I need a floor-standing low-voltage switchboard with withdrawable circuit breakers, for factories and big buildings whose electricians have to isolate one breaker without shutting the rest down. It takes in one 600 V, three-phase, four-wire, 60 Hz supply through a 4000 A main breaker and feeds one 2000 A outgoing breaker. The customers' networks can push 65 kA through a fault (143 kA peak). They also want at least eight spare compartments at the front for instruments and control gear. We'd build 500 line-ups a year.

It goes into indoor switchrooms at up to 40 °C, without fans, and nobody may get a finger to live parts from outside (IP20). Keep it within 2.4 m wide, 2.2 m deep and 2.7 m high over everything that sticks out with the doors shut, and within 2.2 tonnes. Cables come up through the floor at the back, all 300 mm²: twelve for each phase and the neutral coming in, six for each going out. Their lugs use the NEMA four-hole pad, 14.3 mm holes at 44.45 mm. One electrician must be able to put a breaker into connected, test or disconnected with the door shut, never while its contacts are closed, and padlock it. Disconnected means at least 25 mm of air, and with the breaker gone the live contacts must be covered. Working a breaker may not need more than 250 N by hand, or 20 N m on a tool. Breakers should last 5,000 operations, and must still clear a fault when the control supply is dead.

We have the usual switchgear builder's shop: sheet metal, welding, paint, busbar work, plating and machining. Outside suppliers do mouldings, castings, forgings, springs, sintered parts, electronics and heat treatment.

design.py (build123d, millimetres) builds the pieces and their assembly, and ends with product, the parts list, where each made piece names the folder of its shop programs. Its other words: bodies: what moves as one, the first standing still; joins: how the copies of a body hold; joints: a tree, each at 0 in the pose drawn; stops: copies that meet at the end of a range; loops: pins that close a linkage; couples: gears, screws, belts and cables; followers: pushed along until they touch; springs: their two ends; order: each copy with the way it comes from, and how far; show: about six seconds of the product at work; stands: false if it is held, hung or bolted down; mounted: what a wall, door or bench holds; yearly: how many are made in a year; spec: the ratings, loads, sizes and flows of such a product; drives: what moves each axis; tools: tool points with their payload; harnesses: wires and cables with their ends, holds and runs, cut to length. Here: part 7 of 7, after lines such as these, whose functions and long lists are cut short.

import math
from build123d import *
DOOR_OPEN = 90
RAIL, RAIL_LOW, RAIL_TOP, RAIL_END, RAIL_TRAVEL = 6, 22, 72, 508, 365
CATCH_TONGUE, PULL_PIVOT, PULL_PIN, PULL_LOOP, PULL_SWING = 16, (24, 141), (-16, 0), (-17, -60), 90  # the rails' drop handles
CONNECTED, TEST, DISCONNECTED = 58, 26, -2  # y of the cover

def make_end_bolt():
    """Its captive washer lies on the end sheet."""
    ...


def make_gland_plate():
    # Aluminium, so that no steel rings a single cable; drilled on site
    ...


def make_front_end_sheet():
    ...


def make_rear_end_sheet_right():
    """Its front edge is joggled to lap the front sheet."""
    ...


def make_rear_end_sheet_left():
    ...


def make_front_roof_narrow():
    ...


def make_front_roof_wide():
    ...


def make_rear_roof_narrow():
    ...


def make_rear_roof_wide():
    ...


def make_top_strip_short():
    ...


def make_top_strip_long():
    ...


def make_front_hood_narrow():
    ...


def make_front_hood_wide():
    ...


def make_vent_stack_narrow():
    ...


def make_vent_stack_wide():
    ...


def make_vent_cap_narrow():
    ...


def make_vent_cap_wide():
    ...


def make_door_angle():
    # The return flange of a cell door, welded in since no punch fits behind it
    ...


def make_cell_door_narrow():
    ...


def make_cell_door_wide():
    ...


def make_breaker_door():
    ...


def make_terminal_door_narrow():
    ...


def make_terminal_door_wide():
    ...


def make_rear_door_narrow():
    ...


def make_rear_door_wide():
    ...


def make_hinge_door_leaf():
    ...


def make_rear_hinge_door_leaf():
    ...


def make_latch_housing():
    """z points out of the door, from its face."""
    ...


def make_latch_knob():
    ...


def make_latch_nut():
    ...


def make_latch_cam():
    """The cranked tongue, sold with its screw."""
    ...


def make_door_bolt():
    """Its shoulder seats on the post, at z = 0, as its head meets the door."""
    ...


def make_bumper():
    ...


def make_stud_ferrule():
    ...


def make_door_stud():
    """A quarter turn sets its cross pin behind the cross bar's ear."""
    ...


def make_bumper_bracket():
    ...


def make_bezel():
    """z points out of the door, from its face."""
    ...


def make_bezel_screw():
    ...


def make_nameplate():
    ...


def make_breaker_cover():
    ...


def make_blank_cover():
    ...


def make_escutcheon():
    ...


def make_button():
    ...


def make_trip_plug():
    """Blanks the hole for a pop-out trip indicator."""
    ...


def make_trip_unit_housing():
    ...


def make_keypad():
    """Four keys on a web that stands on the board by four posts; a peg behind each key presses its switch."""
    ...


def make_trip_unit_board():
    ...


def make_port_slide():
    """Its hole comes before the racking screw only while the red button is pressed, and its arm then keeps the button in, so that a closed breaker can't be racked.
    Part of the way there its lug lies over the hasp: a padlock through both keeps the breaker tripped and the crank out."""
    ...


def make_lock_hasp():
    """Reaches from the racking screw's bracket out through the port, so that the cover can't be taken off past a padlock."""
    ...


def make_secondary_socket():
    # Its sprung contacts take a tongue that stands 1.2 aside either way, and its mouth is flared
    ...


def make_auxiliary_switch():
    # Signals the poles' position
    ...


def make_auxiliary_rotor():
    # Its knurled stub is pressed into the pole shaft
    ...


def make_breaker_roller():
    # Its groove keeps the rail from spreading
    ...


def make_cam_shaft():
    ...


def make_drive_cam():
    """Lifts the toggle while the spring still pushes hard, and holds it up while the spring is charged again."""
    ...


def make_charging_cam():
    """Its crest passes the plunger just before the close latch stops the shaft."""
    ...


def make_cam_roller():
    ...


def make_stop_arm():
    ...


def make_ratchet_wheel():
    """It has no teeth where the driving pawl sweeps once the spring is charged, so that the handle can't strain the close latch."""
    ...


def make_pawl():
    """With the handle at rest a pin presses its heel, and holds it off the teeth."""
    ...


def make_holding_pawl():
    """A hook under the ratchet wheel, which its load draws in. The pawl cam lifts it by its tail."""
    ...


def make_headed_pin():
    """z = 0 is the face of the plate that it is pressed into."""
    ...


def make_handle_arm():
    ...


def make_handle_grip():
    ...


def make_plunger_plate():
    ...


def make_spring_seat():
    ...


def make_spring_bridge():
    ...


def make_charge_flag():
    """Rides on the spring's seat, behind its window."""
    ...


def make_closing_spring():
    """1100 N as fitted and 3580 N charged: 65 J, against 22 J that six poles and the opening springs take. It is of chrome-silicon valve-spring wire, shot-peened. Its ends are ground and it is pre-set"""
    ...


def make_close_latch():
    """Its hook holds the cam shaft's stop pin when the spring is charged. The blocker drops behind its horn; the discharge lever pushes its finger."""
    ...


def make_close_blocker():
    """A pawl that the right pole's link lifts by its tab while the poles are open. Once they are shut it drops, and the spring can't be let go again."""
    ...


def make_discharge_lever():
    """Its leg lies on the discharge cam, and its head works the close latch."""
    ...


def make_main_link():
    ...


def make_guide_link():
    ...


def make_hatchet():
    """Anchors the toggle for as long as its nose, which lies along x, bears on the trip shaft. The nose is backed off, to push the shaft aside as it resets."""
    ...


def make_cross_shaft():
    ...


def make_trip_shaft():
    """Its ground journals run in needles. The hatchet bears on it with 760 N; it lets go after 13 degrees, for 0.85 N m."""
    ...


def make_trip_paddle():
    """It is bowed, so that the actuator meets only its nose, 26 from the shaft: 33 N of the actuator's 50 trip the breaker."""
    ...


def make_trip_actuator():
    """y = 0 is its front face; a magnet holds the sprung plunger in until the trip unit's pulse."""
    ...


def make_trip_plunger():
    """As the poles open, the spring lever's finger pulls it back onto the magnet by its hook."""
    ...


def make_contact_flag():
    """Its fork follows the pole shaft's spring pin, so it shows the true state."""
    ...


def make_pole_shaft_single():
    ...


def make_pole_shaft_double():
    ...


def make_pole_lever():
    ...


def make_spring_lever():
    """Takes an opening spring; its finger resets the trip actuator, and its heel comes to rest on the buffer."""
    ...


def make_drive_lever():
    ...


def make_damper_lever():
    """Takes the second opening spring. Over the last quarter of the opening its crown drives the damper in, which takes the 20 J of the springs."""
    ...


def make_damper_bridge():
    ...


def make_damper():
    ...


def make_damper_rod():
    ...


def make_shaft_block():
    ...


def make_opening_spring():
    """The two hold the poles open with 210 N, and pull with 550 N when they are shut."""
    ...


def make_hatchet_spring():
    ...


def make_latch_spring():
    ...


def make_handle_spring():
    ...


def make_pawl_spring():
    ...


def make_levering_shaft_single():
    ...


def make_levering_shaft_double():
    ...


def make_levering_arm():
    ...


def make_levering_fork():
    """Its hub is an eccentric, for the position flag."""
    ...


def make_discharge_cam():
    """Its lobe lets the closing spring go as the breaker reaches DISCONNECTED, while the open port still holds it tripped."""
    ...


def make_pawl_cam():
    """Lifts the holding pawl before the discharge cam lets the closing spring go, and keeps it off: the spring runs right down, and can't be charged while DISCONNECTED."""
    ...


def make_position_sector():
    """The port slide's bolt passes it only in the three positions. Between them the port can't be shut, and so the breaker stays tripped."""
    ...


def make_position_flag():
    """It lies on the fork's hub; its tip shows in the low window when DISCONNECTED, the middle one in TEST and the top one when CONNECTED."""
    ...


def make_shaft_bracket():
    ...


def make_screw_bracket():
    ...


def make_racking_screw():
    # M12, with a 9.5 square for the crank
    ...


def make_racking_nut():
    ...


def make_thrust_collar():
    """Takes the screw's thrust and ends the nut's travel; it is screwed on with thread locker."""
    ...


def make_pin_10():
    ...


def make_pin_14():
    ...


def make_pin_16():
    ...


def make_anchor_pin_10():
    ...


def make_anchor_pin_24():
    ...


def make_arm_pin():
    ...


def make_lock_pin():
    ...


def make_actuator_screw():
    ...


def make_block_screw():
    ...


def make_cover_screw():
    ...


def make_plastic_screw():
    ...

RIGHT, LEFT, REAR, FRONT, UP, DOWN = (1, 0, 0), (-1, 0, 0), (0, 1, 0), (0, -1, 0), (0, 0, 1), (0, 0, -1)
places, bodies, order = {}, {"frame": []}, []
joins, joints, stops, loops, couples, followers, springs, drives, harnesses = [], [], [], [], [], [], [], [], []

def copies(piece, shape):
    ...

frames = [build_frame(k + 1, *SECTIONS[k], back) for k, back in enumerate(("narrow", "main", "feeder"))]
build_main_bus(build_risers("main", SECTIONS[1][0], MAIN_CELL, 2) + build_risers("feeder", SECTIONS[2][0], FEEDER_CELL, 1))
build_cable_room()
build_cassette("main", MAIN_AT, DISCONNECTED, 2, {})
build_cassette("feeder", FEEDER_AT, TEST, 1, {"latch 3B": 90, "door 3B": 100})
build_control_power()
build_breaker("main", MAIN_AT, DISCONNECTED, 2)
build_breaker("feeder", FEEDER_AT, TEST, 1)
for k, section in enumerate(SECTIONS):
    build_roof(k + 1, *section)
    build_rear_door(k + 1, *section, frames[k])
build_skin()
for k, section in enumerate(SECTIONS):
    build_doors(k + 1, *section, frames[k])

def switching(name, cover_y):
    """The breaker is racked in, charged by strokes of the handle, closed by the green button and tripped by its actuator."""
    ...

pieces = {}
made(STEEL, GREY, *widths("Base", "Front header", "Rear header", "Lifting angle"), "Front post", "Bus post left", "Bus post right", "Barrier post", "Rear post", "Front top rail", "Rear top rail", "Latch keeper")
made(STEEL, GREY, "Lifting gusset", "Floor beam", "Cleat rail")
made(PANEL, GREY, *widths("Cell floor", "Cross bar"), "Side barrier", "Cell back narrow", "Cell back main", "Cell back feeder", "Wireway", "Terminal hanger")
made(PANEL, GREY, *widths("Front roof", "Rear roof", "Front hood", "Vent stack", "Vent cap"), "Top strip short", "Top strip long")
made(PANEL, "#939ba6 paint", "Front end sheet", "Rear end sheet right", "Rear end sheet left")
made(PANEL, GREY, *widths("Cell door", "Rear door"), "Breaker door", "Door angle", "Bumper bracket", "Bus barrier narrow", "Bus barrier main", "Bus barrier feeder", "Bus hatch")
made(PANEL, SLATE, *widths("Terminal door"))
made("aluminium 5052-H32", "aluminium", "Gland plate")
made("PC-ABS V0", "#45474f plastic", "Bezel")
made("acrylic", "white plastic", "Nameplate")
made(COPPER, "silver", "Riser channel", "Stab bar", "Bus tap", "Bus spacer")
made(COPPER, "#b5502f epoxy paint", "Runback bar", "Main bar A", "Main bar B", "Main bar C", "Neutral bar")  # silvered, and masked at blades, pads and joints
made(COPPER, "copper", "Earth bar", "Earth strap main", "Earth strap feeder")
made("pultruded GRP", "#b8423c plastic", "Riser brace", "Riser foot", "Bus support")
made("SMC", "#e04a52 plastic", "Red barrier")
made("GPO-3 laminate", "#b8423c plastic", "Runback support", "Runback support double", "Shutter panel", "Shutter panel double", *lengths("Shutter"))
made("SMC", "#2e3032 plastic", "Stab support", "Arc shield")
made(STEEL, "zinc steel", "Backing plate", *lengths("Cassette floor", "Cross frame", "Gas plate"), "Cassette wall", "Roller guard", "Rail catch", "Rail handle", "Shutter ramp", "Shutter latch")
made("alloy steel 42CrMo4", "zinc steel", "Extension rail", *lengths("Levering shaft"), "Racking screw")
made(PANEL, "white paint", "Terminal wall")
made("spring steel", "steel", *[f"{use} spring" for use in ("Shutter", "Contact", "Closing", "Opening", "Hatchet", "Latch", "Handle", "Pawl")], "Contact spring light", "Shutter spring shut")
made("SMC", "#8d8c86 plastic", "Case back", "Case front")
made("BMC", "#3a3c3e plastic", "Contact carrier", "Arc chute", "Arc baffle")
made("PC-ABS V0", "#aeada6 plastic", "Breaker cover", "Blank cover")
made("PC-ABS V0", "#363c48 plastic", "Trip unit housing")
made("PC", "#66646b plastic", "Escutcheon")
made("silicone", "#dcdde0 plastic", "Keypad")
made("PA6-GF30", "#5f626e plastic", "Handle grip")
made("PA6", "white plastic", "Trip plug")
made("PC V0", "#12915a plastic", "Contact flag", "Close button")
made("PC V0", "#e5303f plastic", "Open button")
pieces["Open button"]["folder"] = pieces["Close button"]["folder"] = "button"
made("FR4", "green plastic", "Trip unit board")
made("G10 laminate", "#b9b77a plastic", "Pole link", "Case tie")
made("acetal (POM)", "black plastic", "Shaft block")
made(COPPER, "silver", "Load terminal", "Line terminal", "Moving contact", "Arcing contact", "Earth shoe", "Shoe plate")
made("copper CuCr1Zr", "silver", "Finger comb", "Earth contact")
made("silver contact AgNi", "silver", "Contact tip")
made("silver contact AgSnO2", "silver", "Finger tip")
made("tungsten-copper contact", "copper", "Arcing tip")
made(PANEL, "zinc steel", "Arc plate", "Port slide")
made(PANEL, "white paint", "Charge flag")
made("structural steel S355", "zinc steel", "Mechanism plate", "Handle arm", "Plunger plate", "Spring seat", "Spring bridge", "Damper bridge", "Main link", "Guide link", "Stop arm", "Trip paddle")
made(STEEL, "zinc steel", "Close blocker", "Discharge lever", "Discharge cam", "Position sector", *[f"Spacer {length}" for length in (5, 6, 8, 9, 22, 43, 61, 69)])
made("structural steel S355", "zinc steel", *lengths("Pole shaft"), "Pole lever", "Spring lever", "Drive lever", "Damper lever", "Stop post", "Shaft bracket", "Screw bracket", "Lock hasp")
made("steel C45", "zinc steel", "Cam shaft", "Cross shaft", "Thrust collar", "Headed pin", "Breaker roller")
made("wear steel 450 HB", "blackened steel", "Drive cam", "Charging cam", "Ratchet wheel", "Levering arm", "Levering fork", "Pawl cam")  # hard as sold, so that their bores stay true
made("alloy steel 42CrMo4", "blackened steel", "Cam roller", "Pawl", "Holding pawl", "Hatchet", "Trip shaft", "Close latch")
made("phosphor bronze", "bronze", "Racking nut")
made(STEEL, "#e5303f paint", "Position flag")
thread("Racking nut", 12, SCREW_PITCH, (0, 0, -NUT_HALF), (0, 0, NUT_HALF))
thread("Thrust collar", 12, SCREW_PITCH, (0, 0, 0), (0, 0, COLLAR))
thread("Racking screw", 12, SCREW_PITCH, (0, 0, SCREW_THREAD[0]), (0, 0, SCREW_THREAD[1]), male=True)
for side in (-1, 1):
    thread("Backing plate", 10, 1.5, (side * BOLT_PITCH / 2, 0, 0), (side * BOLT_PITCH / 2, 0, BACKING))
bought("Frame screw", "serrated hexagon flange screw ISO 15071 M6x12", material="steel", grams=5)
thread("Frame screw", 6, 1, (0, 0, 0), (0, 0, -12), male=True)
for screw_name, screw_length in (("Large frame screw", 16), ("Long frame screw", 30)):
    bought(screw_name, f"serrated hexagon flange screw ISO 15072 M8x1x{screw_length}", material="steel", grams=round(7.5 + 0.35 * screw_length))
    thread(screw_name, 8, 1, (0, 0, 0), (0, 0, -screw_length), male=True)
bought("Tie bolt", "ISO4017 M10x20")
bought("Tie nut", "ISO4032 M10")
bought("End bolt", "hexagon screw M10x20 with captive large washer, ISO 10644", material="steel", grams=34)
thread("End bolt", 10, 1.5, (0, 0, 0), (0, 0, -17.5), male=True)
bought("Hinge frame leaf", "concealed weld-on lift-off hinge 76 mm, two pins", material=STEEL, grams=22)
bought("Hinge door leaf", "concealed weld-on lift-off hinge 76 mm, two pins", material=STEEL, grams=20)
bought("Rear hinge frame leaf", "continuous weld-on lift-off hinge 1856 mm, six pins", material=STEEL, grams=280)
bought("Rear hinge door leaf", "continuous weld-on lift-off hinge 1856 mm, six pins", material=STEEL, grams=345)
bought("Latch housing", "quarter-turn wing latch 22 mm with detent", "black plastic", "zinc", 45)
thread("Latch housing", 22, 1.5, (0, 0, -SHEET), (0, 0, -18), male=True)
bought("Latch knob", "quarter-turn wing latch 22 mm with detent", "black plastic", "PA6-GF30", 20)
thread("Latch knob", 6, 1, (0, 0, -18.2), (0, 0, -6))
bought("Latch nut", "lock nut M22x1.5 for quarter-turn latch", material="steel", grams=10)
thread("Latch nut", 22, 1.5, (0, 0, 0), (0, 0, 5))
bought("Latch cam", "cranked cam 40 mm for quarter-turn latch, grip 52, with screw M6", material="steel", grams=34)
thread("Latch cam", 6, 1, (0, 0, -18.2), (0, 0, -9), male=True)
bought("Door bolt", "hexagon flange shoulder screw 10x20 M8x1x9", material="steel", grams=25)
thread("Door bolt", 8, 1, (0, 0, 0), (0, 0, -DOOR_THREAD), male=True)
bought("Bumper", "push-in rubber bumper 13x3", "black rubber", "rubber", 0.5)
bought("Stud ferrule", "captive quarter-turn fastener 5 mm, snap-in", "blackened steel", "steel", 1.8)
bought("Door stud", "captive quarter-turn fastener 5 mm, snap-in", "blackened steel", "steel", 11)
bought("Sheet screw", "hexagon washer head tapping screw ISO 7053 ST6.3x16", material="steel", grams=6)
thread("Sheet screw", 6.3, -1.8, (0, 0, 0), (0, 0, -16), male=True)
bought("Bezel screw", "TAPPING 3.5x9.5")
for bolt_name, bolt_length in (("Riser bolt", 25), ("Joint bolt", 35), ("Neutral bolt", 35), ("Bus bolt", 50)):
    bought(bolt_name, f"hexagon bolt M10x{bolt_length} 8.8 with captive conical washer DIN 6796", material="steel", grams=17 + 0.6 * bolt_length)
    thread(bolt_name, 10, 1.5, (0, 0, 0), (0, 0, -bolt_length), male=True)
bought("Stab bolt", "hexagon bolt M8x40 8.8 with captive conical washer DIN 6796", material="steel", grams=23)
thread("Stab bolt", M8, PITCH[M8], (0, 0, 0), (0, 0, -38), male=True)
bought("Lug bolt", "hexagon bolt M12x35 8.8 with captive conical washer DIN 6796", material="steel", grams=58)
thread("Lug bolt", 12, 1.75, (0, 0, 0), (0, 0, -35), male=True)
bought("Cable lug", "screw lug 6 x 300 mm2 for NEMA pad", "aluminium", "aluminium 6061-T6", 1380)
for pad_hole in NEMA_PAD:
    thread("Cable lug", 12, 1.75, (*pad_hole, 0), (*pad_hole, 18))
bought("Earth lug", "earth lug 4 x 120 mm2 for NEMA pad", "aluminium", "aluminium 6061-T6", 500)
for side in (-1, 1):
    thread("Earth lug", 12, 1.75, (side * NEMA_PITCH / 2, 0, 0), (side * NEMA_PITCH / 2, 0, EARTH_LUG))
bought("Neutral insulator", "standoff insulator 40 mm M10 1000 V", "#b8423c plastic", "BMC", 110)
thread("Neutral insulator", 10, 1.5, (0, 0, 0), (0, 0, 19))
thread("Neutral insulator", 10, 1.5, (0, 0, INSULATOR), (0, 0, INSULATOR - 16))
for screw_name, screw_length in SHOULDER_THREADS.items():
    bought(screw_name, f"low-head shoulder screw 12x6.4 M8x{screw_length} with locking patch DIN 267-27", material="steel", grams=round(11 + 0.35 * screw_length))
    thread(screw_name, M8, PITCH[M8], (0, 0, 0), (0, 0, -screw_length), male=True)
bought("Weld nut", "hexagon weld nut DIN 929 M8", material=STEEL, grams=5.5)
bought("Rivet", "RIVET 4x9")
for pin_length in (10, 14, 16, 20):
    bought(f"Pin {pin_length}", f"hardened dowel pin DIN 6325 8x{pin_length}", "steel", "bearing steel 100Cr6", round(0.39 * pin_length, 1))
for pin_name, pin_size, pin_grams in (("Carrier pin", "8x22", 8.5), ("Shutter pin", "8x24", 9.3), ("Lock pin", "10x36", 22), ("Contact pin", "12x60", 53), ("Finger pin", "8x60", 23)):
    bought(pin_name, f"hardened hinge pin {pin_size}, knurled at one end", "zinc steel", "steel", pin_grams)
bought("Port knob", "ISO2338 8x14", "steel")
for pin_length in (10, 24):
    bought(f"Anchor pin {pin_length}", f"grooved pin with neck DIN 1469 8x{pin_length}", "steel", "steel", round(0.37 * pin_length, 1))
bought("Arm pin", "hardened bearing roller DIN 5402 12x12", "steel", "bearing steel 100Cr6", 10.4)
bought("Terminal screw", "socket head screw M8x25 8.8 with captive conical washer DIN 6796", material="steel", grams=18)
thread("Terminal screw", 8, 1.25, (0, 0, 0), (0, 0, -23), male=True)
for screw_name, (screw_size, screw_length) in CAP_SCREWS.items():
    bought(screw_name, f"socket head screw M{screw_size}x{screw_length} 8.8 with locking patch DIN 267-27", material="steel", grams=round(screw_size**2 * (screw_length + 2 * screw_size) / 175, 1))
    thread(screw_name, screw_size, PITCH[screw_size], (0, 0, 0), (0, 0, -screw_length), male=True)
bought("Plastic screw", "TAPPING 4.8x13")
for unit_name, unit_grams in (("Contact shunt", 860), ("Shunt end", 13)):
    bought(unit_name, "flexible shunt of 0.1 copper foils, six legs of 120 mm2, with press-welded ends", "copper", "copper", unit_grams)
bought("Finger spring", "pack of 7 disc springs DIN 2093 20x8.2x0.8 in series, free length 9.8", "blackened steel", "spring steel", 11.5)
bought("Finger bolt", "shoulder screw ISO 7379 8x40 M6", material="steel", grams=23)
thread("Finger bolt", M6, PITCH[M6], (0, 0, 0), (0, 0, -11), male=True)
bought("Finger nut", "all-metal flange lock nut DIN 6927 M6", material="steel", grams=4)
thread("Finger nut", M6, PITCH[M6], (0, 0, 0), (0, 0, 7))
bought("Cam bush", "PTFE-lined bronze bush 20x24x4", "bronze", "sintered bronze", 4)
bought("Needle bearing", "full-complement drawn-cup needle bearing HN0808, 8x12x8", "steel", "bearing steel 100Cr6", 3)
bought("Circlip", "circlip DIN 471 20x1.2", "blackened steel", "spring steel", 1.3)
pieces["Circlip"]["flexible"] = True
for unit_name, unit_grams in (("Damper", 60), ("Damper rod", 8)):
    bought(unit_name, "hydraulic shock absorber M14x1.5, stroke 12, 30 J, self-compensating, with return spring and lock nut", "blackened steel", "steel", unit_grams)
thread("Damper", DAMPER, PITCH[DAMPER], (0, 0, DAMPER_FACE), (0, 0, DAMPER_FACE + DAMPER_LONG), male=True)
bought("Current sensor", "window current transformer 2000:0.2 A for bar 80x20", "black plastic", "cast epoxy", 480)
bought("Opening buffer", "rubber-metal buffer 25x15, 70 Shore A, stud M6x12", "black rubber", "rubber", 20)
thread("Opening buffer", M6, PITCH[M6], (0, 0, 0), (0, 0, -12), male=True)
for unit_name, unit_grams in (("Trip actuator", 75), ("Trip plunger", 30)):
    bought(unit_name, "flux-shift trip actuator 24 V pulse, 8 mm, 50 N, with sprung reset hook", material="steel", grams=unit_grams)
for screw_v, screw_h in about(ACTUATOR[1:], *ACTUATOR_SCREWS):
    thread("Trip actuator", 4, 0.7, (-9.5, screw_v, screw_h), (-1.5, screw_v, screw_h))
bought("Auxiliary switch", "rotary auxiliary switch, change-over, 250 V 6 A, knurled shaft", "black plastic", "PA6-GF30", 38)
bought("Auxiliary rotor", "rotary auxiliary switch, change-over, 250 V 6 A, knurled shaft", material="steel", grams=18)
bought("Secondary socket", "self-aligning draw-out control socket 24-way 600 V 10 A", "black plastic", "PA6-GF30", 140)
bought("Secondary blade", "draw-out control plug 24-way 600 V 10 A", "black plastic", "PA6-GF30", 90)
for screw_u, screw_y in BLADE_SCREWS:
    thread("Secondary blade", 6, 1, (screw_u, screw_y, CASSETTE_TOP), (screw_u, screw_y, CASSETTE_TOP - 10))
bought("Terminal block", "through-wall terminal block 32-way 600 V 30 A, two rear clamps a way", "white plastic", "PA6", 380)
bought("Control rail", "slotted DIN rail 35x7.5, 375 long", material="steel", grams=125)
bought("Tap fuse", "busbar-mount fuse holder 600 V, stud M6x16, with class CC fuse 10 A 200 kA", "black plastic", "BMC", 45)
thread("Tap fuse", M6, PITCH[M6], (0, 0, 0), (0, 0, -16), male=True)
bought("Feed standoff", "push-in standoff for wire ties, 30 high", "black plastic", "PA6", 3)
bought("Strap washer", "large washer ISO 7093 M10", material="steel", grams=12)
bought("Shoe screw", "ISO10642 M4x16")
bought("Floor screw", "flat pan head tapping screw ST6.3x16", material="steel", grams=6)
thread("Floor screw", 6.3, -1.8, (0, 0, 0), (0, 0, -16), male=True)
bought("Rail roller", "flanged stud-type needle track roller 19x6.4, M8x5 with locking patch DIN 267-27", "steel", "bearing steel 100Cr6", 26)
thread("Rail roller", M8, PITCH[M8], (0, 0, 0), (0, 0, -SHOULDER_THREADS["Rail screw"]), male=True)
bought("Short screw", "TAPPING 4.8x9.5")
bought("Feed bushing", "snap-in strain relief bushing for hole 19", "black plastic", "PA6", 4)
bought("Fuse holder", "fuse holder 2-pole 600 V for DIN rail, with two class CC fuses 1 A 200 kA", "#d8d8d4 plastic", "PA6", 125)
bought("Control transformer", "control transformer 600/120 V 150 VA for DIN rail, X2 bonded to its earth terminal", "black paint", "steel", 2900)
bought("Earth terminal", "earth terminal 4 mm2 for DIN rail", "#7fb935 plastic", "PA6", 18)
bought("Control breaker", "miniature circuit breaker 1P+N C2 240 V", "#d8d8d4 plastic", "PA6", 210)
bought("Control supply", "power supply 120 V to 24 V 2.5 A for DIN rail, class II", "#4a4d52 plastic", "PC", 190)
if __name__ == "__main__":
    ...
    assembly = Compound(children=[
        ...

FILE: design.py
        *copies("Anchor pin 24", make_anchor_pin_24()),  # Anchor pin 24
        *copies("Anchor pin 10", make_anchor_pin_10()),  # Anchor pin 10
        *copies("Pawl", make_pawl()),  # Pawl
        *copies("Holding pawl", make_holding_pawl()),  # Holding pawl
        *copies("Headed pin", make_headed_pin()),  # Headed pin
        *copies("Pin 10", make_pin_10()),  # Pin 10
        *copies("Pawl spring", make_pawl_spring()),  # Pawl spring
        *copies("Cam shaft", make_cam_shaft()),  # Cam shaft
        *copies("Handle arm", make_handle_arm()),  # Handle arm
        *copies("Handle grip", make_handle_grip()),  # Handle grip
        *copies("Ratchet wheel", make_ratchet_wheel()),  # Ratchet wheel
        *copies("Trip actuator", make_trip_actuator()),  # Trip actuator
        *copies("Trip plunger", make_trip_plunger()),  # Trip plunger
        *copies("Actuator screw", make_actuator_screw()),  # Actuator screw
        *copies("Trip shaft", make_trip_shaft()),  # Trip shaft
        *copies("Trip paddle", make_trip_paddle()),  # Trip paddle
        *copies("Latch spring", make_latch_spring()),  # Latch spring
        *copies("Drive cam", make_drive_cam()),  # Drive cam
        *copies("Cross shaft", make_cross_shaft()),  # Cross shaft
        *copies("Main link", make_main_link()),  # Main link
        *copies("Cam roller", make_cam_roller()),  # Cam roller
        *copies("Guide link", make_guide_link()),  # Guide link
        *copies("Hatchet", make_hatchet()),  # Hatchet
        *copies("Contact flag", make_contact_flag()),  # Contact flag
        *copies("Hatchet spring", make_hatchet_spring()),  # Hatchet spring
        *copies("Plunger plate", make_plunger_plate()),  # Plunger plate
        *copies("Pin 16", make_pin_16()),  # Pin 16
        *copies("Charging cam", make_charging_cam()),  # Charging cam
        *copies("Spring seat", make_spring_seat()),  # Spring seat
        *copies("Charge flag", make_charge_flag()),  # Charge flag
        *copies("Closing spring", make_closing_spring()),  # Closing spring
        *copies("Spring bridge", make_spring_bridge()),  # Spring bridge
        *copies("Stop arm", make_stop_arm()),  # Stop arm
        *copies("Pin 14", make_pin_14()),  # Pin 14
        *copies("Close latch", make_close_latch()),  # Close latch
        *copies("Close blocker", make_close_blocker()),  # Close blocker
        *copies("Discharge lever", make_discharge_lever()),  # Discharge lever
        *copies("Pole shaft double", make_pole_shaft_double()),  # Pole shaft double
        *copies("Pole lever", make_pole_lever()),  # Pole lever
        *copies("Spring lever", make_spring_lever()),  # Spring lever
        *copies("Drive lever", make_drive_lever()),  # Drive lever
        *copies("Damper lever", make_damper_lever()),  # Damper lever
        *copies("Damper bridge", make_damper_bridge()),  # Damper bridge
        *copies("Damper", make_damper()),  # Damper
        *copies("Damper rod", make_damper_rod()),  # Damper rod
        *copies("Handle spring", make_handle_spring()),  # Handle spring
        *copies("Opening spring", make_opening_spring()),  # Opening spring
        *copies("Shaft block", make_shaft_block()),  # Shaft block
        *copies("Block screw", make_block_screw()),  # Block screw
        *copies("Secondary socket", make_secondary_socket()),  # Secondary socket
        *copies("Levering fork", make_levering_fork()),  # Levering fork
        *copies("Position sector", make_position_sector()),  # Position sector
        *copies("Discharge cam", make_discharge_cam()),  # Discharge cam
        *copies("Pawl cam", make_pawl_cam()),  # Pawl cam
        *copies("Position flag", make_position_flag()),  # Position flag
        *copies("Shaft bracket", make_shaft_bracket()),  # Shaft bracket
        *copies("Levering shaft double", make_levering_shaft_double()),  # Levering shaft double
        *copies("Levering arm", make_levering_arm()),  # Levering arm
        *copies("Arm pin", make_arm_pin()),  # Arm pin
        *copies("Lock pin", make_lock_pin()),  # Lock pin
        *copies("Screw bracket", make_screw_bracket()),  # Screw bracket
        *copies("Lock hasp", make_lock_hasp()),  # Lock hasp
        *copies("Thrust collar", make_thrust_collar()),  # Thrust collar
        *copies("Auxiliary switch", make_auxiliary_switch()),  # Auxiliary switch
        *copies("Auxiliary rotor", make_auxiliary_rotor()),  # Auxiliary rotor
        *copies("Keypad", make_keypad()),  # Keypad
        *copies("Racking nut", make_racking_nut()),  # Racking nut
        *copies("Racking screw", make_racking_screw()),  # Racking screw
        *copies("Breaker cover", make_breaker_cover()),  # Breaker cover
        *copies("Escutcheon", make_escutcheon()),  # Escutcheon
        *copies("Trip plug", make_trip_plug()),  # Trip plug
        *copies("Open button", make_button()),  # Open button
        *copies("Close button", make_button()),  # Close button
        *copies("Trip unit housing", make_trip_unit_housing()),  # Trip unit housing
        *copies("Plastic screw", make_plastic_screw()),  # Plastic screw
        *copies("Trip unit board", make_trip_unit_board()),  # Trip unit board
        *copies("Port slide", make_port_slide()),  # Port slide
        *copies("Blank cover", make_blank_cover()),  # Blank cover
        *copies("Cover screw", make_cover_screw()),  # Cover screw
        *copies("Breaker roller", make_breaker_roller()),  # Breaker roller
        *copies("Pole shaft single", make_pole_shaft_single()),  # Pole shaft single
        *copies("Levering shaft single", make_levering_shaft_single()),  # Levering shaft single
        *copies("Front roof narrow", make_front_roof_narrow()),  # Front roof narrow
        *copies("Front hood narrow", make_front_hood_narrow()),  # Front hood narrow
        *copies("Vent stack narrow", make_vent_stack_narrow()),  # Vent stack narrow
        *copies("Vent cap narrow", make_vent_cap_narrow()),  # Vent cap narrow
        *copies("Rear roof narrow", make_rear_roof_narrow()),  # Rear roof narrow
        *copies("Rear door narrow", make_rear_door_narrow()),  # Rear door narrow
        *copies("Hinge door leaf", make_hinge_door_leaf()),  # Hinge door leaf
        *copies("Rear hinge door leaf", make_rear_hinge_door_leaf()),  # Rear hinge door leaf
        *copies("Latch housing", make_latch_housing()),  # Latch housing
        *copies("Latch knob", make_latch_knob()),  # Latch knob
        *copies("Latch nut", make_latch_nut()),  # Latch nut
        *copies("Latch cam", make_latch_cam()),  # Latch cam
        *copies("Door bolt", make_door_bolt()),  # Door bolt
        *copies("Front roof wide", make_front_roof_wide()),  # Front roof wide
        *copies("Front hood wide", make_front_hood_wide()),  # Front hood wide
        *copies("Vent stack wide", make_vent_stack_wide()),  # Vent stack wide
        *copies("Vent cap wide", make_vent_cap_wide()),  # Vent cap wide
        *copies("Rear roof wide", make_rear_roof_wide()),  # Rear roof wide
        *copies("Gland plate", make_gland_plate()),  # Gland plate
        *copies("Rear door wide", make_rear_door_wide()),  # Rear door wide
        *copies("Top strip short", make_top_strip_short()),  # Top strip short
        *copies("Top strip long", make_top_strip_long()),  # Top strip long
        *copies("Front end sheet", make_front_end_sheet()),  # Front end sheet
        *copies("Rear end sheet right", make_rear_end_sheet_right()),  # Rear end sheet right
        *copies("End bolt", make_end_bolt()),  # End bolt
        *copies("Rear end sheet left", make_rear_end_sheet_left()),  # Rear end sheet left
        *copies("Cell door narrow", make_cell_door_narrow()),  # Cell door narrow
        *copies("Door angle", make_door_angle()),  # Door angle
        *copies("Bumper", make_bumper()),  # Bumper
        *copies("Terminal door narrow", make_terminal_door_narrow()),  # Terminal door narrow
        *copies("Stud ferrule", make_stud_ferrule()),  # Stud ferrule
        *copies("Door stud", make_door_stud()),  # Door stud
        *copies("Nameplate", make_nameplate()),  # Nameplate
        *copies("Cell door wide", make_cell_door_wide()),  # Cell door wide
        *copies("Terminal door wide", make_terminal_door_wide()),  # Terminal door wide
        *copies("Breaker door", make_breaker_door()),  # Breaker door
        *copies("Bezel", make_bezel()),  # Bezel
        *copies("Bezel screw", make_bezel_screw()),  # Bezel screw
        *copies("Bumper bracket", make_bumper_bracket()),  # Bumper bracket
    ])

# Supplies and what they feed
# 600 V, 3 phases, 4000 A: lugs on the main's six runbacks, main breaker, six risers, taps, main bus.
# 600 V, 3 phases, 2000 A: main bus, taps, three risers, feeder breaker, lugs on its three runbacks.
# Neutral, 4000 A: two bars with two lugs for the supply and one for the feeder. Earth: a bar through all three cable rooms, bolted twice to each frame.
# Each breaker's mechanism is earthed by its shoe, in a jaw on the cell's floor, from which a copper strap leads to the earth bar.
# 600 V, 0.3 A: the main's runbacks A and B, a fuse on each, "control feed", fuses, "control primary", transformer.
# 120 V, 1.3 A: transformer, "control secondary", miniature breaker, "control supply", 24 V supply; "control earth" earths X2.
# 24 V, 2.5 A: supply, "control bus", each cell's terminals, "secondaries", blade and socket, "signals", trip unit (display and alarm).
# 0.2 A a pole: current sensors, "sensors", trip unit, which protects on this current alone; "trip coil" leads its pulse to the actuator.
# Auxiliary switch, alarm and zone interlock: "signals" and "secondaries" bring them to the terminals, for the user's wires.
product = {
    "name": "Low-voltage draw-out switchgear",
    "yearly": 500,
    "pieces": pieces,
    "bodies": bodies,
    "joins": joins,
    "joints": joints,
    "stops": stops,
    "loops": loops,
    "couples": couples,
    "followers": followers,
    "springs": springs,
    "drives": drives,
    "harnesses": harnesses,
    "order": order,
    "stands": False,
    "mounted": ["Base narrow-1", "Base wide-1", "Base wide-2"],
    "show": [
        {"move": {"main left rail handle": PULL_SWING, "main right rail handle": PULL_SWING, "latch 1C": 90, "latch 3B": 90, "stud 3B": 90}, "seconds": 0.2},
        {"move": {"main rails": RAIL_TRAVEL, "door 3B": DOOR_OPEN, "terminal door 3B": DOOR_OPEN}, "seconds": 0.9},
        {"move": {"main rails": 0}, "seconds": 0.8},
        {"move": {"main left rail handle": 0, "main right rail handle": 0}, "seconds": 0.2},
        {"move": {"door 2C": -DOOR_OPEN, "terminal door 2C": -DOOR_OPEN, "door 3B": 0, "terminal door 3B": 0}, "seconds": 0.6},
        {"move": {"door 1C": DOOR_OPEN}, "seconds": 0.4},
        {"move": {"door 1C": 0}, "seconds": 0.4},
        {"move": {"latch 2C": -90, "stud 2C": -90, "latch 1C": 0, "latch 3B": 0, "stud 3B": 0}, "seconds": 0.3},
        *[{**main, "move": main["move"] | feeder["move"]} for main, feeder in zip(switching("main", DISCONNECTED), switching("feeder", TEST))],
    ],
    "spec": {
        "volts": 600,
        "amps": 4000,
        "hz": 60,
        "ka": 65,
        "watts_lost": 3500,  # an estimate
        "cooling": "AN",
        "ip": "IP20",
        "grams": 1900000,
        "mates": [["Runback bar-1", "NEMA pad 4"], ["Runback bar-7", "NEMA pad 4"], ["Neutral bar-2", "NEMA pad 4"], ["Earth bar-1", "NEMA pad 2"], ["Control rail-1", "DIN rail"]],
        "swap": {"pull": FRONT, "grip": "Rail handle-1", "release": "main left rail handle", "live": True, "tools": True},
    },
}
